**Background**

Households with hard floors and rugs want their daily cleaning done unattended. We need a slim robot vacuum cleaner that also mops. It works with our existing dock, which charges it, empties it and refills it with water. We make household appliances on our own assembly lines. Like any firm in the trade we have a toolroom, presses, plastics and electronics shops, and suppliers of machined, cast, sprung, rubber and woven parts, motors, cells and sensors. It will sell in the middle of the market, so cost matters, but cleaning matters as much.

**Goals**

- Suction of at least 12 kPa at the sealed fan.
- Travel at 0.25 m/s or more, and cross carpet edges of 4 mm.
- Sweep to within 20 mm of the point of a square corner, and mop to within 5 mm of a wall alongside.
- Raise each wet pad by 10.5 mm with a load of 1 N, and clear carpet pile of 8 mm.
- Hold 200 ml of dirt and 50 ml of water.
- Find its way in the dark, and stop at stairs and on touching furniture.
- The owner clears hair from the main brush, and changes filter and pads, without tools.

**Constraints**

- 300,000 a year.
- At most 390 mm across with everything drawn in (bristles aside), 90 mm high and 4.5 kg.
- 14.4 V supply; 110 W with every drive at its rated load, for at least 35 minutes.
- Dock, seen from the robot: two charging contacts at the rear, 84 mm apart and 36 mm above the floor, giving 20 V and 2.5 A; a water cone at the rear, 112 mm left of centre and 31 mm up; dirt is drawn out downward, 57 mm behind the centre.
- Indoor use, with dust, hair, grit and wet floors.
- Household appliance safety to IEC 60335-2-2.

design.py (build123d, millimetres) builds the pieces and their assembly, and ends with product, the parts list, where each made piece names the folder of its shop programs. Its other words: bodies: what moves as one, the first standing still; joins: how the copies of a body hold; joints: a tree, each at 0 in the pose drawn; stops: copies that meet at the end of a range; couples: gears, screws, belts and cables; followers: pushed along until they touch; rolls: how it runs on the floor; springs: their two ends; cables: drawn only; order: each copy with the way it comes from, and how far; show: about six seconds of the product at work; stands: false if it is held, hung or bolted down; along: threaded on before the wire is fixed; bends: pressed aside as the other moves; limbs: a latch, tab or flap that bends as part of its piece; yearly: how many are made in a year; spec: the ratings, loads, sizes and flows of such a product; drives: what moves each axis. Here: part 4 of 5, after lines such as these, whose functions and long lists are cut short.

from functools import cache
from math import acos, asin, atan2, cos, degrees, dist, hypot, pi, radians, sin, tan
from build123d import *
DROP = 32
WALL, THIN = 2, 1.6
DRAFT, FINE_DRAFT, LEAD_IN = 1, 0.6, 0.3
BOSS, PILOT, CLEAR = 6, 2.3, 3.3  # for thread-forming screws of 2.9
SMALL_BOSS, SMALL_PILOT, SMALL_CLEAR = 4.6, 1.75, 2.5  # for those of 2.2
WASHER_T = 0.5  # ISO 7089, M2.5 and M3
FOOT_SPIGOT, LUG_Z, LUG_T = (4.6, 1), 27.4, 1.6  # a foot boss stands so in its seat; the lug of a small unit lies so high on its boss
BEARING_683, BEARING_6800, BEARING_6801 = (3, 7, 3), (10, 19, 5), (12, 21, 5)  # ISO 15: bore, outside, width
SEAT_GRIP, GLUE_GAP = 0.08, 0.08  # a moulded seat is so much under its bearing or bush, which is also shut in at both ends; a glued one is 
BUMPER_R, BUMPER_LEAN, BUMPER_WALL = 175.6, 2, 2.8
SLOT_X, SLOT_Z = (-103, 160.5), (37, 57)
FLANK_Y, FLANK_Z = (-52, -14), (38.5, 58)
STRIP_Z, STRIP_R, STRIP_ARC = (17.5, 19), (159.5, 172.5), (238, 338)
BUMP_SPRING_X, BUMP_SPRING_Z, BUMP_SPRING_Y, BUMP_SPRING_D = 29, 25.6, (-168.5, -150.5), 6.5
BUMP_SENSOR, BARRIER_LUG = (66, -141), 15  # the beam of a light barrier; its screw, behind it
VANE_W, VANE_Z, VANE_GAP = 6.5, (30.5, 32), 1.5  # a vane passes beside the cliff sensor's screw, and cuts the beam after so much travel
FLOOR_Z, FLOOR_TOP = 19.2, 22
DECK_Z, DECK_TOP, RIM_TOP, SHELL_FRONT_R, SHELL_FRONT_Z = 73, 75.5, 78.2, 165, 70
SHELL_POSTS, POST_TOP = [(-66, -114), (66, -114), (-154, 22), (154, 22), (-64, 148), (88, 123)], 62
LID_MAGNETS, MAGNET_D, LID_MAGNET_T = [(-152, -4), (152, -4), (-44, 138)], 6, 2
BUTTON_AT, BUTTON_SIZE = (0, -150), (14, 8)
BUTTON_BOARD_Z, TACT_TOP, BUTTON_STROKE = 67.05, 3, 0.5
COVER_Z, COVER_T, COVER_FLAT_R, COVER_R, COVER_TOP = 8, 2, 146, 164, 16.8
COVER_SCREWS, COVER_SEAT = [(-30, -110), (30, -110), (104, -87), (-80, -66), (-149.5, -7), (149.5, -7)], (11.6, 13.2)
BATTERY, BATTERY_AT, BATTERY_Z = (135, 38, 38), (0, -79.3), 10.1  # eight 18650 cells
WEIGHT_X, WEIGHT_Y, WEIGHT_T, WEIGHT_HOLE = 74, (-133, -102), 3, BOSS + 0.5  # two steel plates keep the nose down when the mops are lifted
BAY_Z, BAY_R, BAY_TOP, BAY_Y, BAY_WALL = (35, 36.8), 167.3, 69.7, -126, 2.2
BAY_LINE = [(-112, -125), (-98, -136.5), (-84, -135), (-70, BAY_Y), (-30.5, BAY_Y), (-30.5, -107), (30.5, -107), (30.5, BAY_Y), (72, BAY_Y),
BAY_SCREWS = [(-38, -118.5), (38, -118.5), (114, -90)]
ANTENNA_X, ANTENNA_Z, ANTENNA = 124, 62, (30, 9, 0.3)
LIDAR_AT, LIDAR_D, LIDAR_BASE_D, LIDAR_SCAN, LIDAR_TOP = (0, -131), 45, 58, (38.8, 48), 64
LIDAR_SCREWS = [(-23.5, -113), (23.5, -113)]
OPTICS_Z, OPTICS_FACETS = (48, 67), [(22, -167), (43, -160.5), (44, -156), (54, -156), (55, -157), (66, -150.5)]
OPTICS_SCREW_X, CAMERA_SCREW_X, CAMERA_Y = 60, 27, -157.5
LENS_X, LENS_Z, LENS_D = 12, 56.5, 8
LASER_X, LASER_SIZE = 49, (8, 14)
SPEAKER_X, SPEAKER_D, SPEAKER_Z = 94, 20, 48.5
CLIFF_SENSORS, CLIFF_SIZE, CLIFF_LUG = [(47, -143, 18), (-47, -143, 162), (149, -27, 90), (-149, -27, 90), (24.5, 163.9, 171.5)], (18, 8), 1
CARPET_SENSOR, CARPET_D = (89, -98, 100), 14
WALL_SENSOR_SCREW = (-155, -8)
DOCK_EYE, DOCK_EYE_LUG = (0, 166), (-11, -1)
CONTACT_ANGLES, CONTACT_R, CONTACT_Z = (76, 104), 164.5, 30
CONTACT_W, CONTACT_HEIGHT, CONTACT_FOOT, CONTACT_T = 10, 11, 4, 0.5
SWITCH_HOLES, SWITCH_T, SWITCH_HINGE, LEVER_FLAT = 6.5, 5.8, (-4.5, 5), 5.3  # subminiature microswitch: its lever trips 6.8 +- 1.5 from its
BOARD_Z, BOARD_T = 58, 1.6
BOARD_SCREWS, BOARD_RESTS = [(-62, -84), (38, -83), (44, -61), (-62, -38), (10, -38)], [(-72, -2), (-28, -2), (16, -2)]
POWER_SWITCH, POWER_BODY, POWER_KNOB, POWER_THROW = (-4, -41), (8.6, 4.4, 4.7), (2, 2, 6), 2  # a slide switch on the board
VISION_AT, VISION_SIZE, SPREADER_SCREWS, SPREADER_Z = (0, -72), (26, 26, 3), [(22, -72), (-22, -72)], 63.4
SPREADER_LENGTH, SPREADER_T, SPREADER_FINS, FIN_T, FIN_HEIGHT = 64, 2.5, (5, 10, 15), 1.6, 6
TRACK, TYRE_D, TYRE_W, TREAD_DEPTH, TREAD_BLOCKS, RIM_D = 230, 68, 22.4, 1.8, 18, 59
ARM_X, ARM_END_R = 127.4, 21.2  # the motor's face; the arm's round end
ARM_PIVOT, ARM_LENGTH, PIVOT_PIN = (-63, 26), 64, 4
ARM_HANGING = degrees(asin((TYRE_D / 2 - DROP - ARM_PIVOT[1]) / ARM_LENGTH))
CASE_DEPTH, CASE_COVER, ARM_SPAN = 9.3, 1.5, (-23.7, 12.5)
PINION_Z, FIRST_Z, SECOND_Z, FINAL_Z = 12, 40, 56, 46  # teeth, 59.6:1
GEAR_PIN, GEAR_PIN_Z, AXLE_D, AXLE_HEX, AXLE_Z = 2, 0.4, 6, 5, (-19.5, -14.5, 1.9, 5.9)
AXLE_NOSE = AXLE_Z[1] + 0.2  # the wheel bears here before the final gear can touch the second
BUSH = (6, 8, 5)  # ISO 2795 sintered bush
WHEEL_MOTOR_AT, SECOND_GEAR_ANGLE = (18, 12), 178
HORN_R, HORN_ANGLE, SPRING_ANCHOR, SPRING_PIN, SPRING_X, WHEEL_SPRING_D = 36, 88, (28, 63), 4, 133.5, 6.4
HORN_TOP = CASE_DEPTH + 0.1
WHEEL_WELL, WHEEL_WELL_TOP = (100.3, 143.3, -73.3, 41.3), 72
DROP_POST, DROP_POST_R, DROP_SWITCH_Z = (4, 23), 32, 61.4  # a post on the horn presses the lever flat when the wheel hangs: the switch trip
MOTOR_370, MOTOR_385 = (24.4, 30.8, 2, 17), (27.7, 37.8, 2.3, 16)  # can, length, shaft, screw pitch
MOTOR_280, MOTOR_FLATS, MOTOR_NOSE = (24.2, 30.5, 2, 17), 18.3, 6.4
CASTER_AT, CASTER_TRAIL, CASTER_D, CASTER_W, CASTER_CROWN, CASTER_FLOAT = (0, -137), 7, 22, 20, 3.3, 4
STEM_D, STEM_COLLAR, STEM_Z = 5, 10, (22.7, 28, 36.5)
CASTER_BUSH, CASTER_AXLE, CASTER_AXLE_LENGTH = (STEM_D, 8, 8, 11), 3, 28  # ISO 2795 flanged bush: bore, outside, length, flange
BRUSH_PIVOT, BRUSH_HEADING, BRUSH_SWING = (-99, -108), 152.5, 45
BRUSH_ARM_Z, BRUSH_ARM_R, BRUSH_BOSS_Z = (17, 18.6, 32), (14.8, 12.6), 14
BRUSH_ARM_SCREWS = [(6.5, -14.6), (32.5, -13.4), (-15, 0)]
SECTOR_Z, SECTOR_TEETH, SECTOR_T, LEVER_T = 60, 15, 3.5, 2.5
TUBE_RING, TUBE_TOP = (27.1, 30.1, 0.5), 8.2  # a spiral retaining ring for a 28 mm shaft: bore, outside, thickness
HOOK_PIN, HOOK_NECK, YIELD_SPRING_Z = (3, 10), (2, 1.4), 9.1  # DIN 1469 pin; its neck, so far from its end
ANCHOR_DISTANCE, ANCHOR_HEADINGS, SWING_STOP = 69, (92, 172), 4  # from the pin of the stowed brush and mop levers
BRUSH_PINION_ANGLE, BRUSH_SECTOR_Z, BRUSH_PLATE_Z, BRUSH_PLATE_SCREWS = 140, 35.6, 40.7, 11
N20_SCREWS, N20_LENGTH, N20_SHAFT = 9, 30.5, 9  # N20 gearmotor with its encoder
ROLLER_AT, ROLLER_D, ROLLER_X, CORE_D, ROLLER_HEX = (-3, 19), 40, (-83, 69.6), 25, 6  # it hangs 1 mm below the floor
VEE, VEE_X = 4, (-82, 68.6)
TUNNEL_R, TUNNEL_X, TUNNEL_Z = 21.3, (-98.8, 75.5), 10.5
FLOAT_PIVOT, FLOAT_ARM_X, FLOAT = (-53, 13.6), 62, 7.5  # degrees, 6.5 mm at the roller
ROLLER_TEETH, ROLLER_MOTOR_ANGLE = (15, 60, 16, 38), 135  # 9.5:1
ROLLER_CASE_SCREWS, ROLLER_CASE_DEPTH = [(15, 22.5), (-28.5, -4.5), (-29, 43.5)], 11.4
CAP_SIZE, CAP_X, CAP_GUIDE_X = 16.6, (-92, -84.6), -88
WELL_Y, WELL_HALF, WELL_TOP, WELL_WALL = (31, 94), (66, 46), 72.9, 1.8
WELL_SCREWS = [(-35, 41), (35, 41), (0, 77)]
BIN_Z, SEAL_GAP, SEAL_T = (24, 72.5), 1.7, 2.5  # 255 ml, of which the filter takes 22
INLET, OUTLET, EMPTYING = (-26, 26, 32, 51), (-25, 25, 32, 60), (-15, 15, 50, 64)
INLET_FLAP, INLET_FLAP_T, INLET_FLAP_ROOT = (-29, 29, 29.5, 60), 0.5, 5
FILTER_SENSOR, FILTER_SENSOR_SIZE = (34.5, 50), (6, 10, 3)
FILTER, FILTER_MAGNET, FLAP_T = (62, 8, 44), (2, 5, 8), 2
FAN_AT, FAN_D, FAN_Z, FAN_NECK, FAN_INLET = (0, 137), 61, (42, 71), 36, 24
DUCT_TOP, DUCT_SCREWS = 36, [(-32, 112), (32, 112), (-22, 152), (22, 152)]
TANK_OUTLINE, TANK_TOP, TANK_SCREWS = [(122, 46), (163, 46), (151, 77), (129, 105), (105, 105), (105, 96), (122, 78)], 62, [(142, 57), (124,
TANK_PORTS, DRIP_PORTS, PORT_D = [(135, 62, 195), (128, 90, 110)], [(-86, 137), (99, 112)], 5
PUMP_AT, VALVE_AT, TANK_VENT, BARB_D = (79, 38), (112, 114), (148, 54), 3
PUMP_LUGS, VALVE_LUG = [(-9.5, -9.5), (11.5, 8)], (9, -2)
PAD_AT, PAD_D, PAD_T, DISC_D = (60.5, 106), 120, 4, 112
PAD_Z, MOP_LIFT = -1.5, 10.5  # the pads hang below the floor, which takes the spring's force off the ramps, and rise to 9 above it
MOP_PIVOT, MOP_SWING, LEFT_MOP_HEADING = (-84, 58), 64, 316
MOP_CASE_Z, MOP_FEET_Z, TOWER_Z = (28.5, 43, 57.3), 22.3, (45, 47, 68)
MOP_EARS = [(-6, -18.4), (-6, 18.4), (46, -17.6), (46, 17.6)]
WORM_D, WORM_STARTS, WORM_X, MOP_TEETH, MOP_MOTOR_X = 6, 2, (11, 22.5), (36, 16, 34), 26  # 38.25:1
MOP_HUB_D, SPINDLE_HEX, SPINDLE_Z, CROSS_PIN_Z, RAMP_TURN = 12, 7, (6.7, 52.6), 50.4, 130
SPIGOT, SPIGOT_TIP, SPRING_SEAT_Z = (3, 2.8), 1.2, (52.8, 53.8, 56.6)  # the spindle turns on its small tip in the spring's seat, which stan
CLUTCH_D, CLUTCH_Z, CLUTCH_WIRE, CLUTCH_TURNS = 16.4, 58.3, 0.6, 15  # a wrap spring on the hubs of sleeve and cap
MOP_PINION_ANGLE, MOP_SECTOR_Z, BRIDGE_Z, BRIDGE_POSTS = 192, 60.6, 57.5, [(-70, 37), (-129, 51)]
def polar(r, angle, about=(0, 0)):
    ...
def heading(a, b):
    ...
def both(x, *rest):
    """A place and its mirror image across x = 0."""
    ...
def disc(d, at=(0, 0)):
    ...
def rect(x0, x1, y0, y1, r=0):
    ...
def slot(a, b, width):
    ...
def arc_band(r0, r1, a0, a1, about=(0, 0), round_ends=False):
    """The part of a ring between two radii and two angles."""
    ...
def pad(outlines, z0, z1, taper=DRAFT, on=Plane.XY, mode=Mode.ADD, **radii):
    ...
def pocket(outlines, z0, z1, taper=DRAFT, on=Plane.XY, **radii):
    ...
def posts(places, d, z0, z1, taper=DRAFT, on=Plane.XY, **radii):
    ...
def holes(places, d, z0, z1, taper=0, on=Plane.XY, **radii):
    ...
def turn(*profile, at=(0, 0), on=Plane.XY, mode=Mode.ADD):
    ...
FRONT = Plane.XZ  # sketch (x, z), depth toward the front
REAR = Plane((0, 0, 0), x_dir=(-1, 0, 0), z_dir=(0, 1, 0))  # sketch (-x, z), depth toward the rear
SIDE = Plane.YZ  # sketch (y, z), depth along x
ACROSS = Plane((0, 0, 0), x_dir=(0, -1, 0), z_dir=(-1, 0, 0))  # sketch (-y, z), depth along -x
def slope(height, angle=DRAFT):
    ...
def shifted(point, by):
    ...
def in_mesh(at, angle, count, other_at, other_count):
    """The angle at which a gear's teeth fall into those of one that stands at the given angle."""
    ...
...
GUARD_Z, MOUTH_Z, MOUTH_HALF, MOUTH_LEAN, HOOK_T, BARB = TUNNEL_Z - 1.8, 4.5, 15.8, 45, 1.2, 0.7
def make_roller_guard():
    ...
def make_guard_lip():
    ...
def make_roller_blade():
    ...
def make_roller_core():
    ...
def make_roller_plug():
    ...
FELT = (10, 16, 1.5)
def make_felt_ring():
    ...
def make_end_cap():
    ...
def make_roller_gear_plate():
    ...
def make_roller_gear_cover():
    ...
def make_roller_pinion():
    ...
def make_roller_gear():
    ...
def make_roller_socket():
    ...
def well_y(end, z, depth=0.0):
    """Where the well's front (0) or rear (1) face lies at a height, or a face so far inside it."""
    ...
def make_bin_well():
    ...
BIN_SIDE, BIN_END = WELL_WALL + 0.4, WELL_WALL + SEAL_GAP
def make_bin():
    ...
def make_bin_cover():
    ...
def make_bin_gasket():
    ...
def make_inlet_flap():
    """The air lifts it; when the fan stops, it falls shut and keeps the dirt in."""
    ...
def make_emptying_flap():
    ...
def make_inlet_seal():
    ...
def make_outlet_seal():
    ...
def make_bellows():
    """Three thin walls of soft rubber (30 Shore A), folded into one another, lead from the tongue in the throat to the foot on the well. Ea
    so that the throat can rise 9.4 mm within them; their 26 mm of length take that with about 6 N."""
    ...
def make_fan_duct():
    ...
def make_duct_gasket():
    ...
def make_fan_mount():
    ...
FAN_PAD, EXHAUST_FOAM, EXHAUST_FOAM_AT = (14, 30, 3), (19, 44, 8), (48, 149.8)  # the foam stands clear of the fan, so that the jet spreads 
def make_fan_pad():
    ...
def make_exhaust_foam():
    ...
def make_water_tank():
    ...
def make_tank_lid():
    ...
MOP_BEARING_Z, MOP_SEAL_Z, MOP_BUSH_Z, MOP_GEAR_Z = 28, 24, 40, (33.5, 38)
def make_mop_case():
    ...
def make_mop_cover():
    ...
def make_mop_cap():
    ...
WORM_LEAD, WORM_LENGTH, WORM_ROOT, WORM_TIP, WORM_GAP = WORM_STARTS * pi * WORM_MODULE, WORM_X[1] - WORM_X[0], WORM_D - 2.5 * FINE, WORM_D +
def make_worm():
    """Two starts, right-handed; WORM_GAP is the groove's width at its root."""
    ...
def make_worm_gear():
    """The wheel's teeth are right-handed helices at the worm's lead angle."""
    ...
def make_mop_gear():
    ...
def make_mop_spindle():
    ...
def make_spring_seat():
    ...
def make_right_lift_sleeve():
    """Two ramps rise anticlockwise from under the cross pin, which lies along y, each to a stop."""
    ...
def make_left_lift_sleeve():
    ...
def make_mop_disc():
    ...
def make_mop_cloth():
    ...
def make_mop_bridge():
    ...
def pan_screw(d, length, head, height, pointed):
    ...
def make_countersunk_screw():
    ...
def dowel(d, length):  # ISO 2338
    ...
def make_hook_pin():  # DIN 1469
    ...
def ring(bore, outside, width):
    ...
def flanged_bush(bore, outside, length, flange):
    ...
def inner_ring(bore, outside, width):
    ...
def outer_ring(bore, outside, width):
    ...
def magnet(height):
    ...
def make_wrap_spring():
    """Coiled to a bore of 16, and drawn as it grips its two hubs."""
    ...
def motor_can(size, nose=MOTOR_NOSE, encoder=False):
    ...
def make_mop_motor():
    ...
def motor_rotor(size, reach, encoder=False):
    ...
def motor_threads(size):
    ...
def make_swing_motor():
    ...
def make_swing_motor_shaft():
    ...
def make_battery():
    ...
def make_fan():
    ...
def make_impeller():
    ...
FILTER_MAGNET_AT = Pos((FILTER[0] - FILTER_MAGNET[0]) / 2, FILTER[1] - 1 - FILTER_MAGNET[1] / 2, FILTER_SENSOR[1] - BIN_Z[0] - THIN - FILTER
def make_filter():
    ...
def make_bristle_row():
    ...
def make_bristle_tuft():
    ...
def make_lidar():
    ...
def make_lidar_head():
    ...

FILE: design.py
def make_camera():
    depth, lenses = CAMERA_Y - OPTICS_FACETS[0][1] - 0.6, [(x, 0) for x in (-LENS_X, 0, LENS_X)]
    with BuildPart() as part:
        pad(rect(-CAMERA_SCREW_X - 3, CAMERA_SCREW_X + 3, -5.5, 6.5, 1), -1.2, 0, 0)
        posts(lenses, LENS_D, 0, depth, 0)
        holes(lenses, LENS_D - 2.4, depth, depth - 1, 45)
        holes(both(CAMERA_SCREW_X, 0), SMALL_CLEAR, -1.2, 0)
    return part.part


def make_line_laser():
    x, y = LASER_SIZE[0] / 2 - 0.05, LASER_SIZE[1] / 2 - 0.05
    with BuildPart() as part:
        pad(rect(-x, x, -y, y), 0, THIN - 0.5, 0)
        pad(rect(-x + 0.6, x - 0.6, -y - 0.5, y + 0.5), 0, -1.5, 0)
        posts([(0, 0)], 6.5, -1.5, -14, 0)
    return part.part


def lugs(*places, peg=None):
    """A small unit's lugs, each for a screw from above, and the peg that keys it in the chassis."""
    pad([slot((x / 2, y / 2), (x, y), 5) for x, y in places], LUG_Z, LUG_Z + LUG_T, 0)
    holes(places, SMALL_CLEAR, LUG_Z, LUG_Z + LUG_T)
    if peg:
        posts([peg], SMALL_CLEAR - 0.1, FLOOR_TOP, FLOOR_TOP - 2, 3)


def floor_sensor(outline, bottom):
    """It looks down through a window in the chassis, which also keys it."""
    with BuildPart() as part:
        pad(outline, bottom, LUG_Z + LUG_T, 0)
        lugs((CLIFF_LUG, 0))
    return part.part


def make_cliff_sensor():
    return floor_sensor(rect(-CLIFF_SIZE[0] / 2, CLIFF_SIZE[0] / 2, -CLIFF_SIZE[1] / 2, CLIFF_SIZE[1] / 2, 1), 15)


def make_carpet_sensor():
    return floor_sensor(disc(CARPET_D), COVER_Z + 1)


def make_wall_sensor():
    with BuildPart() as part:
        pad(arc_band(159, 168, 184, 201), BAY_Z[0], FLANK_Z[1] + 2, 0)
        pad(slot(WALL_SENSOR_SCREW, (-160, -16), 7), BAY_Z[0], BAY_Z[0] + 2, 0)
        holes([WALL_SENSOR_SCREW], CLEAR, BAY_Z[0], BAY_Z[0] + 2)
    return part.part


def make_bump_sensor():
    with BuildPart() as part:
        pad(rect(-3, 3, -3, BARRIER_LUG - 4), FLOOR_TOP, BAY_Z[0] - 0.2, 0)
        pocket(rect(-4, 4, -4, 3), VANE_Z[0] - 1, VANE_Z[1] + 1, 0)
        lugs((0, BARRIER_LUG), peg=(0, 7))
    return part.part


def make_dock_receiver():
    with BuildPart() as part:
        pad(rect(-8, 8, -3.5, 5, 1), FLOOR_TOP, FLOOR_TOP + 13, 0)
        lugs(DOCK_EYE_LUG, peg=(0, 0))
    return part.part


def make_refill_valve():
    with BuildPart() as part:
        pad(rect(-6, 6, -5, 6, 2), FLOOR_TOP, FLOOR_TOP + 15, 0)
        posts([(0, FLOOR_TOP + 9)], 7, 0, 13, 0, REAR)
        posts([(0, 0)], BARB_D, FLOOR_TOP + 15, FLOOR_TOP + 20, 0)
        lugs(VALVE_LUG, peg=(0, 0))
    return part.part


def make_pump():
    with BuildPart() as part:
        pad(rect(-9, 9, -8, 8, 6), FLOOR_TOP, FLOOR_TOP + 42, 0)
        posts(both(3, FLOOR_TOP + 38), BARB_D, 0, 12, 0, REAR)
        posts([(2, FLOOR_TOP + 34)], BARB_D, 0, 13, 0, SIDE)
        lugs(*PUMP_LUGS)
    return part.part


def make_drip_nozzle():
    with BuildPart() as part:
        posts([(0, 0)], PORT_D + SEAT_GRIP, FLOOR_Z - FLOOR_TOP, 0, 0)
        posts([(0, 0)], PORT_D + 2, 0, 2, 0)
        posts([(0, 0)], BARB_D, 2, 8, 0)
        holes([(0, 0)], 2, -4, 8)
    return part.part


def make_vent_membrane():
    with BuildPart() as part:
        posts([(0, 0)], 8, 0, 0.3, 0)
    return part.part


def make_elbow():
    with BuildPart() as part:
        posts([(0, 0)], PORT_D + 0.04, -2, 0, 0)
        posts([(0, 0)], PORT_D + 1.4, 0, 6.5, 0)
        posts([(0, 4)], BARB_D, 0, 9, 0, SIDE)
        holes([(0, 0)], 1.8, -2, 4.9)
        holes([(0, 4)], 1.6, 0, 9, 0, SIDE)
    return part.part


def make_microswitch():
    with BuildPart() as part:
        pad(rect(-6.4, 6.4, -1.8, 5), 0, SWITCH_T, 0)
        holes(both(SWITCH_HOLES / 2, 0), SMALL_PILOT, 0, SWITCH_T)
    return part.part


def make_switch_lever():
    with BuildPart() as part:
        pad(rect(-6, 7, SWITCH_HINGE[1], LEVER_FLAT), 1, SWITCH_T - 1, 0)
    return part.part


def make_speaker():
    with BuildPart() as part:
        turn((0, 1), (SPEAKER_D / 2 - 1.5, 1), (SPEAKER_D / 2 - 1.5, 0), (SPEAKER_D / 2, 0), (SPEAKER_D / 2, 2.5), (5, 3), (5, 5), (0, 5))
    return part.part


def make_button_board():
    with BuildPart() as part:
        pad(rect(-24, 24, -6.5, 6, 1), 0, 1, 0)
        pad([rect(x - 2, x + 2, -1.5, 1.5) for x in (-18, 18)], 1, 2.4, 0)
        pad(rect(-3, 3, -3, 3), 1, TACT_TOP, 0)
        holes([(0, 0)], 3.1, TACT_TOP, 1.2)
    return part.part


def make_tact_plunger():
    with BuildPart() as part:
        posts([(0, 0)], 3, 1.2 + BUTTON_STROKE, TACT_TOP + BUTTON_STROKE - 0.02, 0)
    return part.part


def make_power_switch():
    (x, y, z), (width, depth, _) = POWER_BODY, POWER_KNOB
    with BuildPart() as part:
        pad(rect(-x / 2, x / 2, -y / 2, y / 2), 0, z, 0)
        pocket(rect(-(width + POWER_THROW) / 2, (width + POWER_THROW) / 2, -depth / 2 - 0.05, depth / 2 + 0.05), z, z - 2, 0)
    return part.part


def slab(x, y, z):
    with BuildPart() as part:
        pad(rect(-x / 2, x / 2, -y / 2, y / 2), 0, z, 0)
    return part.part


# ---------------------------------------------------------------- where everything sits
BODY, FLIP = Pos(0, 0, DROP), Rot(180, 0, 0)
SIDES = (1, -1)  # left, right


def on_body(at, z=0.0, angle=0.0):
    return BODY * Pos(at[0], at[1], z) * Rot(0, 0, angle)


def from_above(places, z, frame=BODY):
    return [frame * Pos(at[0], at[1], z) for at in places]


def from_below(places, z, frame=BODY):
    return [place * FLIP for place in from_above(places, z, frame)]


def across(x, at, side=1):
    """At x and (y, z), with its z axis pointing along side * x."""
    return BODY * SIDE.location * Pos(at[0], at[1], x) * (Pos() if side > 0 else FLIP)


def forward(at, y):
    """At (x, z) and y, with its z axis pointing to the front."""
    return BODY * FRONT.location * Pos(at[0], at[1], -y)


ARMS = {side: across(side * ARM_X, ARM_PIVOT) * Rot(0, 0, ARM_HANGING) for side in SIDES}


def on_arms(at, z, angle=0.0):
    """The same place on the left and the right wheel arm, with its z axis pointing outward."""
    return [ARMS[side] * Pos(at[0], at[1], side * z) * Rot(0, 0, angle) * (Pos() if side > 0 else FLIP) for side in SIDES]


def by_side(*pairs):
    """Lists of (left, right) places, as all the left ones and then all the right ones."""
    return [pair[k] for k in (0, 1) for pair in pairs]


SECOND_TURN = in_mesh(AXLE_AT, 0, FINAL_Z, SECOND_AT, PINION_Z)
FIRST_TURN = in_mesh(SECOND_AT, SECOND_TURN, SECOND_Z, FIRST_AT, PINION_Z)
PINION_TURN = in_mesh(FIRST_AT, FIRST_TURN, FIRST_Z, WHEEL_MOTOR_AT, PINION_Z)
WHEELS = on_arms(AXLE_AT, TRACK / 2 - ARM_X)
WHEEL_SPRINGS = [on_body((side * SPRING_X, HORN_HANGING[0]), HORN_HANGING[1]) * Rot(WHEEL_SPRING_TILT - 90, 0, 0) * Pos(0, 0, SMALL_BOSS / 2) for side in SIDES]
SWITCH_WALLS = [on_body((side * (WHEEL_WELL[0] + slope(DROP_SWITCH_Z - FLOOR_TOP, FINE_DRAFT)), DROP_SWITCH[0]), DROP_SWITCH_Z) * Rot(0, side * FINE_DRAFT, 0) * Plane((0, 0, 0), (0, 0, -1), (-1, 0, 0)).location for side in SIDES]
SWITCHES = [wall * Pos(0, 0, z) for wall, z in zip(SWITCH_WALLS, (-1.8 - SWITCH_T, 1.8))]
CASTER = on_body(CASTER_AT, -CASTER_FLOAT)
CASTER_ROLLER = CASTER * Pos(0, CASTER_TRAIL, CASTER_D / 2) * SIDE.location

BRUSH_ARM, BRUSH_TOP = on_body(BRUSH_PIVOT, 0, BRUSH_HEADING), BRUSH_ARM_Z[2]
BRUSH_TURNS = [in_mesh((BRUSH_REACH, 0), 0, FIRST_Z, BRUSH_PINS[1], PINION_Z)]
BRUSH_TURNS += [in_mesh(BRUSH_PINS[1], BRUSH_TURNS[0], FIRST_Z, BRUSH_PINS[0], PINION_Z)]
BRUSH_TURNS += [in_mesh(BRUSH_PINS[0], BRUSH_TURNS[1], FIRST_Z, (0, 0), PINION_Z)]
BRUSH_GEARS = [BRUSH_ARM * Pos(*BRUSH_PINS[k], BRUSH_GEAR_TOPS[k]) * Rot(0, 0, BRUSH_TURNS[1 - k]) * FLIP for k in (0, 1)]
BRUSH_MOTOR = BRUSH_ARM * Pos(0, 0, BRUSH_TOP) * FLIP
SECTORS = [on_body(BRUSH_PIVOT, BRUSH_SECTOR_Z, BRUSH_PINION_ANGLE), on_body(MOP_PIVOT, MOP_SECTOR_Z, MOP_PINION_ANGLE)]
SWING_MOTORS = [on_body(BRUSH_PINION_AT, BRUSH_PLATE_Z + SWING_PLATE_T, BRUSH_PINION_ANGLE) * FLIP, on_body(MOP_PINION_AT, BRIDGE_Z, MOP_PINION_ANGLE)]
SWING_TURN = in_mesh((0, 0), SECTOR_MIDDLE, SECTOR_Z, (SWING_STAGE, 0), PINION_Z)
SWING_SHAFTS = [motor * Rot(0, 0, way * SWING_TURN) for motor, way in zip(SWING_MOTORS, (-1, 1))]
HOOK_PINS = [on_body(at, z + HOOK_PIN_Z) for z, *places in zip((BRUSH_SECTOR_Z, MOP_SECTOR_Z), LEVER_PINS, ANCHORS) for at in places]
YIELD_SPRINGS = [pin * Pos(0, 0, YIELD_SPRING_Z - HOOK_PIN_Z) * Rot(0, 0, way) * Rot(0, 90, 0) * Pos(0, 0, HOOK_PIN[0] / 2) for pin, way in zip(HOOK_PINS[::2], ANCHOR_HEADINGS)]

ROLLER, ROLLER_CASE = across(0, ROLLER_AT), across(TUNNEL_X[1], ROLLER_AT)
ROLLER_TURN = in_mesh((0, 0), 0, ROLLER_TEETH[3], ROLLER_GEAR_AT, ROLLER_TEETH[2])
ROLLER_PINION_TURN = in_mesh(ROLLER_GEAR_AT, ROLLER_TURN, ROLLER_TEETH[1], ROLLER_MOTOR_AT, ROLLER_TEETH[0])
ROLLER_MOTOR = ROLLER_CASE * Pos(*ROLLER_MOTOR_AT) * Rot(0, 0, ROLLER_MOTOR_ANGLE)
GUARD_LIP = on_body((VEE_X[0], ROLLER_AT[0] + MOUTH_HALF), MOUTH_Z) * Rot(MOUTH_LEAN, 0, 0) * Pos(0, -5, 0)

MOPS = [on_body(PAD_AT, 0, LEFT_MOP_HEADING), on_body(RIGHT_PAD_AT, 0, RIGHT_MOP_HEADING)]
MOP_MOTORS = [mop * ACROSS.location * Pos(0, MOP_CASE_Z[1], -MOP_MOTOR_X) for mop in MOPS]
WORMS = [motor * Pos(0, 0, MOP_MOTOR_X - WORM_X[1]) * Rot(0, 0, -360 * (WORM_X[1] - WORM_GEAR_AT[0]) / WORM_LEAD) for motor in MOP_MOTORS]
SPINDLES = [mop * Rot(0, 0, in_mesh(WORM_GEAR_AT, 90, MOP_TEETH[1], (0, 0), MOP_TEETH[2])) for mop in MOPS]


def on_mops(z, at=(0, 0)):
    return [mop * Pos(at[0], at[1], z) for mop in MOPS]


def on_well(end, window, depth):
    """On the bin well's front (0) or rear (1) wall at a window, so far inside its outer face, with its z axis pointing out."""
    z = (window[2] + window[3]) / 2
    return on_body((0, well_y(end, z, depth)), z, 180 * end) * Rot(90 + DRAFT, 0, 0)


def on_bay_wall(x, z):
    """On the back of the bay's slanted wall, with its z axis pointing away from it."""
    way = heading(*BAY_LINE[8:10])
    return on_body(polar((x - BAY_LINE[8][0]) / cos(radians(way)), way, BAY_LINE[8]), z, way) * Pos(0, BAY_WALL - slope(z - BAY_Z[1], FINE_DRAFT), 0) * Rot(FINE_DRAFT - 90, 0, 0)


SPEAKER = on_bay_wall(SPEAKER_X, SPEAKER_Z)
SLOT_POSTS = [on_body(polar(BUMPER_R, a), SLOT_Z[0], a) * Rot(90, 0, 0) for a in post_angles()]
FILTER_PLACE = on_body((0, well_y(1, BIN_Z[0] + THIN, BIN_END + THIN) - 0.03), BIN_Z[0] + THIN) * Rot(-DRAFT, 0, 0) * Pos(0, -FILTER[1], 0)
FLAP_PLACE = on_well(0, (0, 0, *[INLET_FLAP[3] - INLET_FLAP_ROOT] * 2), BIN_END + THIN + INLET_FLAP_T + 0.02)
BUTTON_BOARD = on_body(BUTTON_AT, BUTTON_BOARD_Z) * Rot(FINE_DRAFT, 0, 0)
OPTICS_MIDDLE, BOARD_TOP = sum(OPTICS_Z) / 2, BOARD_Z + BOARD_T
POWER_SLIDER = on_body(shifted(POWER_SWITCH, (-POWER_THROW / 2, 0)), BOARD_TOP + POWER_BODY[2] - 1.95)

SCREWS = {
    "Screw": {
        "left wheel module": from_below(WHEEL_WELL_FEET[::2], FLOOR_Z), "right wheel module": from_below(WHEEL_WELL_FEET[1::2], FLOOR_Z),
        "duct": from_below(DUCT_SCREWS, FLOOR_Z), "tank": from_below(TANK_SCREWS, FLOOR_Z),
        "bridge": from_above(BRIDGE_POSTS, BRIDGE_Z + WALL), "bay": from_above(BAY_SCREWS, BAY_Z[1]), "wall sensor": from_above([WALL_SENSOR_SCREW], BAY_Z[0] + 2),
        "board": from_above(BOARD_SCREWS, BOARD_TOP), "spreader": from_above(SPREADER_SCREWS, SPREADER_Z + SPREADER_T),
        "shell": from_below(SHELL_POSTS, POST_TOP - WALL), "cover": from_below(COVER_SCREWS, COVER_SEAT[0])},
    "Small screw": {
        **{f"{name} gear cover": [on_arms(at, CASE_DEPTH + CASE_COVER)[k] for at in CASE_SCREWS] for k, name in enumerate(("left", "right"))},
        **{f"{name} horn": [on_arms(HORN_AT, HORN_TOP + WASHER_T)[k]] for k, name in enumerate(("left", "right"))},
        **{f"{name} drop switch": [wall * Pos(x, 0, 0) * way for x in (-SWITCH_HOLES / 2, SWITCH_HOLES / 2)] for wall, way, name in zip(SWITCH_WALLS, (Pos(), FLIP), ("left", "right"))},
        "brush arm": from_below(BRUSH_ARM_SCREWS, BRUSH_ARM_Z[0], BRUSH_ARM), "side brush": from_below([BRUSH_AT], BRUSH_HEX_Z - 1.2),
        "brush swing": from_above(BRUSH_PLATE_POSTS, BRUSH_PLATE_Z + SWING_PLATE_T),
        **{f"{name} mop cover": from_above(MOP_EARS, MOP_CASE_Z[1] + THIN, mop) for mop, name in zip(MOPS, ("left", "right"))},
        **{f"{name} mop cap": from_above(TOWER_SCREWS, TOWER_Z[2] + THIN, mop) for mop, name in zip(MOPS, ("left", "right"))},
        "contacts": from_above(CONTACT_SCREWS, CONTACT_Z + CONTACT_T), "small units": from_above(UNIT_LUGS, LUG_Z + LUG_T), "lidar": from_below(LIDAR_SCREWS, BAY_Z[0]),
        "camera": [forward(at, CAMERA_Y + 1.2) * FLIP for at in both(CAMERA_SCREW_X, LENS_Z)],
        "sensor housing": [forward(at, BAY_Y + BAY_WALL - 0.2) * FLIP for at in both(OPTICS_SCREW_X, OPTICS_MIDDLE)]},
    "Long screw": {"roller gear cover": from_above(ROLLER_CASE_SCREWS, 4.6, ROLLER_CASE), "left mop": from_below(LEFT_MOP_FEET, FLOOR_Z)},
    "Countersunk screw": {"strip": from_below(STRIP_SCREWS, STRIP_Z[0]), "bin well": from_above(WELL_SCREWS, FLOOR_TOP + WELL_WALL)},
    "Motor screw": {
        **{f"{name} wheel": [on_arms(at, THIN)[k] for at in WHEEL_MOTOR_SCREWS] for k, name in enumerate(("left", "right"))},
        "brush": [BRUSH_MOTOR * Pos(0, y, THIN) for y in (-MOTOR_370[3] / 2, MOTOR_370[3] / 2)], "roller": from_above(ROLLER_MOTOR_SCREWS, THIN, ROLLER_CASE)},
    "Gearmotor screw": {name: [motor * Pos(0, y, SWING_PLATE_T) for y in (-N20_SCREWS / 2, N20_SCREWS / 2)] for name, motor in zip(("brush", "mop"), SWING_MOTORS)},
}


def all_screws(kind):
    return [place for group in SCREWS[kind].values() for place in group]


def each(piece, places):
    return [place * piece for place in places]


if __name__ == "__main__":
    assembly = Compound(children=[
        BODY * make_chassis(),  # Chassis-1
        BODY * make_upper_shell(),  # Upper shell-1
        BODY * make_lid(),  # Lid-1
        BODY * make_button(),  # Button-1
        BODY * make_bottom_cover(),  # Bottom cover-1
        *each(make_counterweight(), [on_body((0, 0), FLOOR_Z - k * WEIGHT_T) for k in (1, 2)]),  # Counterweight
        BODY * make_bumper(),  # Bumper-1
        BODY * make_sensor_surround(),  # Sensor surround-1
        *each(make_slot_post(), SLOT_POSTS),  # Slot post
        BODY * make_retaining_strip(),  # Retaining strip-1
        *each(make_bumper_spring(), [forward(at, BUMP_SPRING_Y[1]) for at in both(BUMP_SPRING_X, BUMP_SPRING_Z)]),  # Bumper spring
        *each(magnet(LID_MAGNET_T), [*from_above(LID_MAGNETS, DECK_Z - LID_MAGNET_T), *from_above(LID_MAGNETS, DECK_Z + 0.1)]),  # Lid magnet
        BODY * make_lidar_bay(),  # Lidar bay-1
        BODY * make_sensor_housing(),  # Sensor housing-1
        on_body(LIDAR_AT) * make_lidar(),  # Lidar-1
        on_body(LIDAR_AT) * make_lidar_head(),  # Lidar head-1
        forward((0, LENS_Z), CAMERA_Y) * make_camera(),  # Camera-1
        *each(make_line_laser(), [forward(at, OPTICS_FACETS[2][1] + THIN) for at in both(LASER_X, OPTICS_MIDDLE)]),  # Line laser
        BUTTON_BOARD * make_button_board(),  # Button board-1
        BUTTON_BOARD * make_tact_plunger(),  # Tact plunger-1
        SPEAKER * make_speaker(),  # Speaker-1
        *each(make_cliff_sensor(), [on_body(place, 0, place[2]) for place in CLIFF_SENSORS]),  # Cliff sensor
        on_body(CARPET_SENSOR, 0, CARPET_SENSOR[2]) * make_carpet_sensor(),  # Carpet sensor-1
        BODY * make_wall_sensor(),  # Wall sensor-1
        on_body(DOCK_EYE) * make_dock_receiver(),  # Dock receiver-1
        *each(make_bump_sensor(), [on_body(at) for at in BARRIERS]),  # Bump sensor
        *each(make_microswitch(), SWITCHES),  # Microswitch
        *each(make_switch_lever(), SWITCHES),  # Switch lever
        *each(make_charging_contact(), [on_body(at, CONTACT_Z, a) for at, a in zip(CONTACT_SCREWS, CONTACT_ANGLES)]),  # Charging contact
        on_body(BATTERY_AT, BATTERY_Z) * make_battery(),  # Battery-1
        on_body((0, 0), BOARD_Z) * make_main_board(),  # Main board-1
        on_body(VISION_AT, BOARD_TOP) * slab(*VISION_SIZE),  # Vision module-1
        on_body(VISION_AT, BOARD_TOP + VISION_SIZE[2] - 0.1) * slab(*VISION_SIZE[:2], 1),  # Thermal pad-1
        on_body(VISION_AT, SPREADER_Z) * make_heat_spreader(),  # Heat spreader-1
        on_body(POWER_SWITCH, BOARD_TOP) * make_power_switch(),  # Power switch-1
        POWER_SLIDER * slab(*POWER_KNOB[:2], POWER_KNOB[2] + 1.95),  # Power slider-1
        on_bay_wall(ANTENNA_X, ANTENNA_Z) * slab(*ANTENNA),  # Antenna-1
        BODY * make_left_wheel_housing(),  # Left wheel housing-1
        BODY * make_right_wheel_housing(),  # Right wheel housing-1
        ARMS[1] * make_left_gear_case(),  # Left gear case-1

        ARMS[-1] * make_right_gear_case(),  # Right gear case-1
        ARMS[1] * make_left_gear_cover(),  # Left gear cover-1
        ARMS[-1] * make_right_gear_cover(),  # Right gear cover-1
        *each(motor_can(MOTOR_370, encoder=True), on_arms(WHEEL_MOTOR_AT, 0, WHEEL_MOTOR_TURN)),  # Wheel motor
        *each(motor_rotor(MOTOR_370, 5.8, encoder=True), on_arms(WHEEL_MOTOR_AT, 0)),  # Wheel motor rotor
        *each(make_motor_pinion(), [*on_arms(WHEEL_MOTOR_AT, 2.3, PINION_TURN), BRUSH_MOTOR * Pos(0, 0, 2.3) * Rot(0, 0, -BRUSH_TURNS[2])]),  # Motor pinion
        *each(make_first_gear(), [*on_arms(FIRST_AT, THIN + 0.2, FIRST_TURN), *BRUSH_GEARS]),  # First gear
        *each(make_second_gear(), on_arms(SECOND_AT, THIN + 0.2, SECOND_TURN)),  # Second gear
        *each(make_final_gear(), on_arms(AXLE_AT, AXLE_Z[2])),  # Final gear
        *each(dowel(GEAR_PIN, 10), by_side(on_arms(FIRST_AT, GEAR_PIN_Z), on_arms(SECOND_AT, GEAR_PIN_Z))),  # Wheel gear pin
        *each(make_axle(), on_arms(AXLE_AT, 0)),  # Axle
        *each(ring(*BUSH), [*by_side(on_arms(AXLE_AT, THIN - BUSH[2]), on_arms(AXLE_AT, AXLE_NOSE)), on_body(BRUSH_AT, BRUSH_BOSS_Z + 1)]),  # Bush
        *each(make_wheel(), WHEELS),  # Wheel
        *each(make_tyre(), WHEELS),  # Tyre
        *each(pan_screw(3, 6, 5.6, 2.4, False), [*[place * FLIP for place in on_arms(AXLE_AT, AXLE_Z[0] - 1.4)], *on_arms(AXLE_AT, AXLE_Z[3] + WASHER_T)]),  # Axle screw
        *each(ring(3.2, 7, WASHER_T), on_arms(AXLE_AT, AXLE_Z[3])),  # Axle washer
        *each(ring(2.7, 6, WASHER_T), on_arms(HORN_AT, HORN_TOP)),  # Horn washer
        *each(dowel(PIVOT_PIN, 45), [across(side * (WHEEL_WELL[0] - 1), ARM_PIVOT, side) for side in SIDES]),  # Pivot pin
        *each(dowel(SPRING_PIN, 16), [across(side * (WHEEL_WELL[1] - 16), SPRING_ANCHOR, side) for side in SIDES]),  # Spring pin
        *each(make_wheel_spring(), WHEEL_SPRINGS),  # Wheel spring
        CASTER * make_caster_fork(),  # Caster fork-1
        CASTER * make_caster_stem(),  # Caster stem-1
        on_body(CASTER_AT, STEM_Z[1]) * flanged_bush(*CASTER_BUSH),  # Caster bush-1
        CASTER_ROLLER * make_caster_roller(),  # Caster roller-1
        CASTER_ROLLER * Pos(0, 0, -CASTER_AXLE_LENGTH / 2) * dowel(CASTER_AXLE, CASTER_AXLE_LENGTH),  # Caster axle-1
        BRUSH_ARM * make_brush_arm(),  # Brush arm-1
        BRUSH_ARM * make_brush_arm_floor(),  # Brush arm floor-1
        BRUSH_ARM * make_brush_buffer(),  # Brush buffer-1
        BRUSH_MOTOR * motor_can(MOTOR_370),  # Brush motor-1
        BRUSH_MOTOR * motor_rotor(MOTOR_370, 5.8),  # Brush motor rotor-1
        BRUSH_ARM * Pos(*BRUSH_PINS[0], BRUSH_PIN_Z[0]) * dowel(GEAR_PIN, 12),  # First brush pin-1
        BRUSH_ARM * Pos(*BRUSH_PINS[1], BRUSH_PIN_Z[1]) * dowel(GEAR_PIN, 14),  # Second brush pin-1
        on_body(BRUSH_AT, 0, BRUSH_HEADING) * make_brush_gear(),  # Brush gear-1
        on_body(BRUSH_AT) * make_side_brush(),  # Side brush-1
        on_body(BRUSH_AT) * make_brush_core(),  # Brush core-1
        *each(make_bristle_tuft(), [on_body(BRUSH_AT) * place for place in TUFT_PLACES]),  # Bristle tuft
        on_body(BRUSH_PINION_AT, BRUSH_PLATE_Z, BRUSH_PINION_ANGLE) * make_swing_motor_plate(),  # Swing motor plate-1
        *each(make_swing_sector(), SECTORS),  # Swing sector
        *each(make_swing_lever(), SECTORS),  # Swing lever
        *each(ring(*TUBE_RING), [sector * Pos(0, 0, SECTOR_T + LEVER_T + 0.2) for sector in SECTORS]),  # Retaining ring
        *each(make_hook_pin(), HOOK_PINS),  # Hook pin
        *each(make_yield_spring(), YIELD_SPRINGS),  # Yield spring
        *each(make_swing_motor(), SWING_MOTORS),  # Swing motor
        *each(make_swing_motor_shaft(), SWING_SHAFTS),  # Swing motor shaft
        *each(make_swing_pinion(), [shaft * Pos(0, 0, z) for shaft, z in zip(SWING_SHAFTS, (3, 3.5))]),  # Swing pinion
        BODY * make_roller_housing(),  # Roller housing-1
        BODY * make_roller_guard(),  # Roller guard-1
        GUARD_LIP * make_guard_lip(),  # Guard lip-1
        ROLLER_CASE * make_roller_gear_plate(),  # Roller gear plate-1
        ROLLER_CASE * make_roller_gear_cover(),  # Roller gear cover-1
        ROLLER_MOTOR * motor_can(MOTOR_385, 10),  # Roller motor-1
        ROLLER_MOTOR * motor_rotor(MOTOR_385, 9.4),  # Roller motor rotor-1
        ROLLER_CASE * Pos(*ROLLER_MOTOR_AT, 5.4) * Rot(0, 0, ROLLER_PINION_TURN) * make_roller_pinion(),  # Roller pinion-1
        ROLLER_CASE * Pos(*ROLLER_GEAR_AT) * Rot(0, 0, ROLLER_TURN) * make_roller_gear(),  # Roller gear-1
        ROLLER_CASE * make_roller_socket(),  # Roller socket-1
        ROLLER_CASE * Pos(0, 0, THIN - 5) * outer_ring(*BEARING_6800),  # Roller bearing-1
        ROLLER_CASE * Pos(0, 0, THIN - 5) * inner_ring(*BEARING_6800),  # Roller bearing ring-1
        *each(dowel(3, 12), [ROLLER * Pos(0, 0, CAP_X[1] - 3.6), *[across(x - 6, FLOAT_PIVOT) for x, _ in both(FLOAT_ARM_X, 0)]]),  # Grooved pin
        ROLLER_CASE * Pos(*ROLLER_GEAR_AT) * dowel(3, 12),  # Roller gear pin-1
        ROLLER * make_roller_core(),  # Roller core-1
        ROLLER * make_roller_plug(),  # Roller plug-1
        *each(make_roller_blade(), [ROLLER * Rot(0, 0, a) for a in (0, 180)]),  # Roller blade
        *each(make_bristle_row(), [ROLLER * Rot(0, 0, a) for a in (90, 270)]),  # Bristle row
        *each(make_felt_ring(), [ROLLER * Pos(0, 0, z) for z in (ROLLER_X[0] - FELT[2], ROLLER_X[1])]),  # Felt ring
        ROLLER * make_end_cap(),  # End cap-1
        ROLLER * Pos(0, 0, CAP_X[1] - 3.4) * outer_ring(*BEARING_683),  # End bearing-1
        ROLLER * Pos(0, 0, CAP_X[1] - 3.4) * inner_ring(*BEARING_683),  # End bearing ring-1
        BODY * make_bin_well(),  # Bin well-1
        BODY * make_bellows(),  # Bellows-1
        on_well(0, INLET, WELL_WALL + SEAL_T) * make_inlet_seal(),  # Inlet seal-1
        *each(make_outlet_seal(), [on_well(1, OUTLET, WELL_WALL + SEAL_T), on_well(1, OUTLET, 0)]),  # Outlet seal
        BODY * make_bin(),  # Bin-1
        BODY * make_bin_cover(),  # Bin cover-1
        on_body((0, 0), BIN_Z[1]) * make_bin_gasket(),  # Bin gasket-1
        FLAP_PLACE * make_inlet_flap(),  # Inlet flap-1
        FILTER_PLACE * make_filter(),  # Filter-1
        FILTER_PLACE * FILTER_MAGNET_AT * slab(*FILTER_MAGNET),  # Filter magnet-1
        on_well(1, (0, 0, *[FILTER_SENSOR[1]] * 2), 0) * Pos(-FILTER_SENSOR[0], 0, 0) * slab(*FILTER_SENSOR_SIZE),  # Filter sensor-1
        on_body((0, 0), BIN_Z[0] - FLAP_T) * make_emptying_flap(),  # Emptying flap-1
        on_body((0, 0), FLOOR_TOP) * make_duct_gasket(),  # Duct gasket-1
        BODY * make_fan_duct(),  # Fan duct-1
        on_body(FAN_AT) * make_fan_mount(),  # Fan mount-1
        on_body(FAN_AT) * make_fan(),  # Fan-1
        on_body(FAN_AT) * make_impeller(),  # Impeller-1
        on_body(FAN_AT, FAN_Z[1]) * make_fan_pad(),  # Fan pad-1
        across(EXHAUST_FOAM_AT[0], (EXHAUST_FOAM_AT[1], FLOOR_TOP + EXHAUST_FOAM[1] / 2)) * make_exhaust_foam(),  # Exhaust foam-1
        BODY * make_water_tank(),  # Water tank-1
        BODY * make_tank_lid(),  # Tank lid-1
        *each(make_elbow(), [on_body(port, TANK_TOP + THIN, port[2]) for port in TANK_PORTS]),  # Elbow
        on_body(TANK_VENT, TANK_TOP + THIN) * make_vent_membrane(),  # Vent membrane-1
        *each(make_drip_nozzle(), from_above(DRIP_PORTS, FLOOR_TOP)),  # Drip nozzle
        on_body(PUMP_AT) * make_pump(),  # Pump-1
        on_body(VALVE_AT) * make_refill_valve(),  # Refill valve-1
        *each(make_mop_case(), MOPS),  # Mop case
        *each(make_mop_cover(), MOPS),  # Mop cover
        *each(make_mop_cap(), MOPS),  # Mop cap
        *each(make_mop_motor(), MOP_MOTORS),  # Mop motor
        *each(motor_rotor(MOTOR_280, 14.5), MOP_MOTORS),  # Mop motor rotor
        *each(make_worm(), WORMS),  # Worm
        *each(make_worm_gear(), [place * Rot(0, 0, 90) for place in on_mops(0, WORM_GEAR_AT)]),  # Worm gear
        *each(dowel(3, 20), on_mops(MOP_CASE_Z[0] + 1, WORM_GEAR_AT)),  # Worm gear pin
        *each(make_mop_gear(), SPINDLES),  # Mop gear
        *each(outer_ring(*BEARING_6801), on_mops(MOP_BEARING_Z)),  # Mop bearing
        *each(inner_ring(*BEARING_6801), on_mops(MOP_BEARING_Z)),  # Mop bearing ring
        *each(ring(MOP_HUB_D, 18, 3), on_mops(MOP_SEAL_Z)),  # Lip seal
        *each(ring(MOP_HUB_D, 14, 5), on_mops(MOP_BUSH_Z)),  # Mop bush
        *each(make_mop_spindle(), SPINDLES),  # Mop spindle
        *each(dowel(2, 12), [spindle * FRONT.location * Pos(0, CROSS_PIN_Z, -6) for spindle in SPINDLES]),  # Cross pin
        SPINDLES[0] * make_left_lift_sleeve(),  # Left lift sleeve-1
        SPINDLES[1] * make_right_lift_sleeve(),  # Right lift sleeve-1
        MOPS[0] * Pos(0, 0, CLUTCH_Z) * make_wrap_spring(),  # Left wrap spring-1
        MOPS[1] * Pos(0, 0, CLUTCH_Z) * make_wrap_spring(),  # Right wrap spring-1
        *each(make_spring_seat(), MOPS),  # Spring seat
        *each(make_mop_spring(), on_mops(SPRING_SEAT_Z[1])),  # Mop spring
        *each(make_mop_disc(), SPINDLES),  # Mop disc
        *each(magnet(3), on_mops(SPINDLE_Z[0] - 3)),  # Disc magnet
        *each(make_mop_cloth(), on_mops(PAD_Z)),  # Mop cloth
        BODY * make_mop_bridge(),  # Mop bridge-1
        *each(pan_screw(2.9, 9.5, 5.5, 2.4, True), all_screws("Screw")),  # Screw
        *each(pan_screw(2.2, 6.5, 4.2, 1.8, True), all_screws("Small screw")),  # Small screw
        *each(pan_screw(2.2, 9.5, 4.2, 1.8, True), all_screws("Long screw")),  # Long screw
        *each(make_countersunk_screw(), all_screws("Countersunk screw")),  # Countersunk screw
        *each(pan_screw(2.5, 4, 5, 2.1, False), all_screws("Motor screw")),  # Motor screw
        *each(pan_screw(1.6, 3, 3.2, 1.3, False), all_screws("Gearmotor screw")),  # Gearmotor screw
    ])


# ---------------------------------------------------------------- the product
UP, DOWN, LEFT, RIGHT, AHEAD, BEHIND = [0, 0, 1], [0, 0, -1], [1, 0, 0], [-1, 0, 0], [0, -1, 0], [0, 1, 0]
HANDS = [(1, "left", LEFT, RIGHT), (2, "right", RIGHT, LEFT)]  # copy number, name, outward, inward
WHITE, BLACK, GREY, DARK, NATURAL = "#f6f6f6 plastic", "#141416 plastic", "#b4b4b2 plastic", "#3c3a3e plastic", "#ece8dc plastic"


def made(name, material, finish, **more):
    return {name: {"folder": name.lower().replace(" ", "_"), "material": material, "finish": finish, **more}}


def bought(name, sold_as, finish, material, grams, **more):
    return {name: {"bought": sold_as, "finish": finish, "material": material, "grams": grams, **more}}


def motor(name, sold_as, grams, size=None):
    return {**bought(name, sold_as, "zinc steel", "steel", grams, **({"threads": motor_threads(size)} if size else {})), f"{name} rotor": {"bought": sold_as, "finish": "steel", "material": "steel"}}


def screws(kind, *groups):
    names = [group for group, places in SCREWS[kind].items() for _ in places]
    return [f"{kind}-{k}" for k, group in enumerate(names, 1) if group in groups]


def numbered(name, *numbers):
    return [f"{name}-{k}" for k in numbers]


def spot(place, *local):
    return [round(v, 2) for v in (place * Pos(*local)).position] if local else [round(v, 2) for v in place.position]


def along(place, *local):
    return [round(v, 4) for v in (place * Pos(*(local or (0, 0, 1)))).position - place.position]


def hinge(name, on, place, axis, moves=None, **more):
    return {"name": name, "type": "hinge", "on": on, "moves": moves or name, "at": spot(place), "axis": axis, **more}


def put(copies, way=None, travel=30, **more):
    return {"put": [copies] if isinstance(copies, str) else copies, **({"from": way, "travel": travel} if way else {}), **more}


def group(name, *steps):
    return {"group": name, "steps": list(steps)}


def gearing(follows, drive, ratio, between):
    return {"follows": follows, "drive": drive, "ratio": round(ratio, 5), "between": between}


PIECES = {}
for piece in [
    *[made(name, "PC-ABS", WHITE) for name in ("Upper shell", "Lid", "Button", "Bumper", "Sensor surround", "Retaining strip")],
    *[made(name, "ABS", BLACK) for name in ("Lidar bay", "Sensor housing", "Roller housing", "Roller core", "Roller plug", "Bin well", "Fan duct")],
    made("Slot post", "PC-ABS", DARK), made("Chassis", "PC-ABS V0", BLACK), made("Bottom cover", "PC-ABS V0", DARK),  # the last two shut the battery in
    *[made(name, "ABS", DARK) for name in ("Roller guard", "End cap")],
    made("Wheel", "ABS", "#6a686c plastic"), made("Mop disc", "ABS", GREY), made("Tyre", "TPE", "#454349 rubber"),
    *[made(name, "PA6-GF30", BLACK) for name in ("Left wheel housing", "Right wheel housing", "Left gear case", "Right gear case", "Left gear cover", "Right gear cover", "Roller gear plate", "Roller gear cover", "Mop case", "Mop cover", "Mop cap", "Mop bridge")],
    *[made(name, "PC-ABS", GREY) for name in ("Brush arm", "Brush arm floor")], made("Brush core", "PC-ABS", "#2c2a2c plastic"),
    *[made(name, "acetal (POM)", NATURAL) for name in ("First gear", "Final gear", "Roller socket", "Mop gear", "Left lift sleeve", "Right lift sleeve", "Spring seat")],
    *[made(name, "PA6", NATURAL) for name in ("Second gear", "Brush gear", "Roller gear", "Worm gear", "Swing pinion")],
    made("Swing sector", "acetal (POM)", BLACK), made("Swing lever", "PA6-GF30", BLACK), made("Caster fork", "acetal (POM)", DARK),
    made("Caster roller", "TPU", DARK), made("Side brush", "TPU", "#2c2a2c plastic"),
    *[made(name, "PC", "clear") for name in ("Bin", "Bin cover")], *[made(name, "PP", "#dfe6ea plastic") for name in ("Water tank", "Tank lid")],
    made("Brush buffer", "rubber EPDM", "#c4c4be rubber"), made("Roller blade", "rubber EPDM", "#3f6fb0 rubber"),
    *[made(name, "rubber EPDM", "black rubber") for name in ("Guard lip", "Emptying flap", "Inlet flap", "Fan mount", "Bellows")],
    *[made(name, "foam", "dark grey foam") for name in ("Inlet seal", "Outlet seal", "Duct gasket", "Fan pad", "Exhaust foam")],
    made("Felt ring", "felt", "grey felt"), made("Mop cloth", "felt", "#b9bcc4 felt"),
    *[made(name, "brass C360", "brass") for name in ("Motor pinion", "Roller pinion", "Worm")],
    made("Axle", "cold-heading steel C10C", "nickel"), made("Caster stem", "cold-heading steel C10C", "nickel"), made("Mop spindle", "stainless steel 430", "stainless steel"),
    *[made(name, "spring steel", "steel") for name in ("Wheel spring", "Bumper spring", "Yield spring", "Mop spring")],
    made("Charging contact", "brass C260", "nickel"), made("Heat spreader", "aluminium 6063-T6", "aluminium"), *[made(name, "galvanised steel DX51D", "zinc steel") for name in ("Swing motor plate", "Counterweight")],
    made("Main board", "FR4", "green"),
    motor("Wheel motor", "brushed motor RC-370 14.4 V 6 W, 6000 rpm, with Hall encoder", 60, MOTOR_370),
    motor("Brush motor", "brushed motor RC-370 14.4 V 3 W, 8000 rpm", 52, MOTOR_370),
    motor("Mop motor", "flat-sided brushed motor FK-280 14.4 V 9 W, 7300 rpm, with a ball bearing for the worm's thrust", 48),
    motor("Roller motor", "brushed motor RS-385 14.4 V 20 W, 12000 rpm", 75, MOTOR_385),
    bought("Swing motor", N20 := "gear motor N20 5 V 0.6 W, 210:1, 50 rpm, with Hall encoder", "zinc steel", "steel", 11,
           threads=[{"male": False, "d": 1.6, "pitch": 0.35, "from": [0, y, 0], "to": [0, y, -2.2]} for y in (-N20_SCREWS / 2, N20_SCREWS / 2)]),
    {"Swing motor shaft": {"bought": N20, "finish": "steel", "material": "steel"}},
    bought("Fan", BLOWER := "brushless suction fan motor 14.4 V 60 W, 50000 rpm, 15 kPa, with its driver", DARK, "PBT-GF30", 120), bought("Impeller", BLOWER, NATURAL, "PBT-GF30", 35),
    bought("Lidar", LIDAR := "time-of-flight lidar 5 V 1.5 W with its motor", BLACK, "PC", 45), bought("Lidar head", LIDAR, "#0c0c14 plastic", "PC", 20),
    bought("Camera", "USB camera module 5 V 0.9 W, colour and infrared, with fill light and laser drivers", "#0a0c10 plastic", "FR4", 9),
    bought("Line laser", "infrared line laser module 3.3 V 0.1 W", "#08080c plastic", "PC", 3),
    bought("Vision module", "vision processor module with Wi-Fi and a U.FL socket, 5 V 2.5 W", "nickel", "FR4", 7), bought("Thermal pad", "thermal gap pad 26 x 26 x 1", "#9fb4c8 rubber", "silicone", 2),
    bought("Button board", TACT := "button board 3.3 V with tact switch and two microphones", "green plastic", "FR4", 3), bought("Tact plunger", TACT, BLACK, "PBT-GF30", 0.02),
    bought("Speaker", "speaker 20 mm 8 ohm 1 W", BLACK, "steel", 5),
    bought("Cliff sensor", "infrared cliff sensor 3.3 V, with socket", "#0c0c10 plastic", "PC", 3), bought("Carpet sensor", "ultrasonic carpet sensor 3.3 V, 300 kHz, with socket", DARK, "ABS", 5),
    bought("Wall sensor", "time-of-flight wall sensor 3.3 V with its window and socket", "#0c0c10 plastic", "PC", 9), bought("Dock receiver", "infrared dock receiver 3.3 V, with a socket for the rear cliff sensor", "#0c0c10 plastic", "PC", 2),
    bought("Microswitch", SWITCH := "subminiature lever microswitch 30 V 0.1 A", BLACK, "PBT-GF30", 0.6), bought("Switch lever", SWITCH, "steel", "stainless spring steel 301", 0.1),
    bought("Bump sensor", "slotted infrared light barrier 3.3 V, with socket", BLACK, "PC", 1), bought("Filter sensor", "Hall sensor 3.3 V on its board", "green plastic", "FR4", 0.4),
    bought("Power switch", SLIDE := "slide switch C&K OS102011 30 V 0.1 A", "nickel", "steel", 0.5), bought("Power slider", SLIDE, "#c0281e plastic", "PA6", 0.05),
    bought("Antenna", "self-adhesive foil antenna 2.4 GHz with U.FL lead", BLACK, "PET", 0.3), bought("Bin gasket", "self-adhesive EPDM sponge strip 1.5 x 1.5", "grey foam", "foam", 0.3),
    bought("Hook pin", "grooved pin with neck DIN 1469 3 x 10", "steel", "steel", 0.5), bought("Retaining ring", "spiral retaining ring for a 28 mm shaft", "steel", "stainless spring steel 301", 0.5, flexible=True),
    bought("Caster bush", "flanged sintered bronze bush 5 x 8 x 8", "bronze", "sintered bronze", 1.9),
    bought("Battery", "lithium-ion battery pack 14.4 V 5200 mAh, 4S2P 18650, 15 A, with protection, thermistor and socket", "#2a6fd0 plastic", "PVC", 400),
    *[bought(name, "pleated H11 filter 62 x 44 x 8 behind a mesh screen, with a magnet in its soft sealing frame", *rest) for name, *rest in (("Filter", "white", "PET", 9), ("Filter magnet", "chrome", "NdFeB", 0.6))],
    bought("Pump", "diaphragm water pump 5 V 1 W with two outlets", NATURAL, "PP", 28), bought("Refill valve", "water check valve with docking cone", GREY, "acetal (POM)", 4),
    bought("Elbow", "barbed weld-in elbow for 2 x 4 tube", NATURAL, "PP", 0.4), bought("Drip nozzle", "barbed nozzle for 2 x 4 tube, with a ribbed push-in stem", NATURAL, "PP", 0.2),
    bought("Vent membrane", "watertight vent membrane 8 mm on a weldable backing", "white", "PP", 0.02),
    bought("Bristle tuft", "nylon bristle tuft", "#4a484a plastic", "PA6", 0.4, flexible=True), bought("Bristle row", "nylon bristle strip", "#2a2a2c plastic", "PA6", 2, flexible=True),
    bought("Bush", "sintered bronze bush 6 x 8 x 5", "bronze", "sintered bronze", 0.8), bought("Mop bush", "sintered bronze bush 12 x 14 x 5", "bronze", "sintered bronze", 1.4),
    bought("Spring pin", "grooved pin ISO 8740 4 x 16, knurled along its length", "steel", "steel", 1.5),
    bought("Grooved pin", "grooved pin ISO 8742 3 x 12, knurled on its middle third", "steel", "steel", 0.7), bought("Caster axle", "plain pin 3 x 28", "steel", "stainless steel 303", 1.6),
    *[bought(f"{hand} wrap spring", f"wrap spring for a one-way clutch, free bore 16, wire 0.6, 15 turns, wound {wound}-handed", "steel", "spring steel", 1.8, flexible=True) for hand, wound in (("Left", "right"), ("Right", "left"))],
    bought("Lip seal", "lip seal 12 x 18 x 3", "black rubber", "rubber NBR", 0.6),
    bought("Countersunk screw", "countersunk thread-forming screw 2.2 x 8", "zinc steel", "steel", 0.2, threads=[{"male": True, "d": 2.2, "pitch": -0.8, "from": [0, 0, -1.1], "to": [0, 0, -8]}]),
    {name: {"bought": sold_as} for name, sold_as in {
        "Screw": "TAPPING 2.9x9.5", "Small screw": "TAPPING 2.2x6.5", "Long screw": "TAPPING 2.2x9.5", "Axle washer": "ISO7089 M3", "Horn washer": "ISO7089 M2.5",
        "Motor screw": "ISO7045 M2.5x4 with locking patch", "Gearmotor screw": "ISO7045 M1.6x3 with locking patch", "Axle screw": "ISO7045 M3x6 with locking patch",
        "Wheel gear pin": "ISO2338 2x10", "First brush pin": "ISO2338 2x12", "Second brush pin": "ISO2338 2x14", "Cross pin": "ISO2338 2x12", "Roller gear pin": "ISO2338 3x12", "Worm gear pin": "ISO2338 3x20",
        "Pivot pin": "ISO2338 4x45", "Lid magnet": "MAGNET 6x2", "Disc magnet": "MAGNET 6x3",
        "End bearing": "BEARING 683", "End bearing ring": "BEARING 683", "Roller bearing": "BEARING 6800", "Roller bearing ring": "BEARING 6800", "Mop bearing": "BEARING 6801", "Mop bearing ring": "BEARING 6801"}.items()},
]:
    PIECES.update(piece)

BODIES, JOINS, JOINTS, STOPS, COUPLES, FOLLOWERS, SPRINGS, DRIVES, BENDS, MODULES = {"frame": ["Chassis-1"]}, [], [], [], [], [], [], [], [], []


def join(how, piece, *others):
    JOINS.extend([other, piece, how] for other in others)


def coil_spring(copy, place, length, start, end):
    SPRINGS.append({"copy": copy, "from": [start, spot(place)], "to": [end, spot(place, 0, 0, length)]})
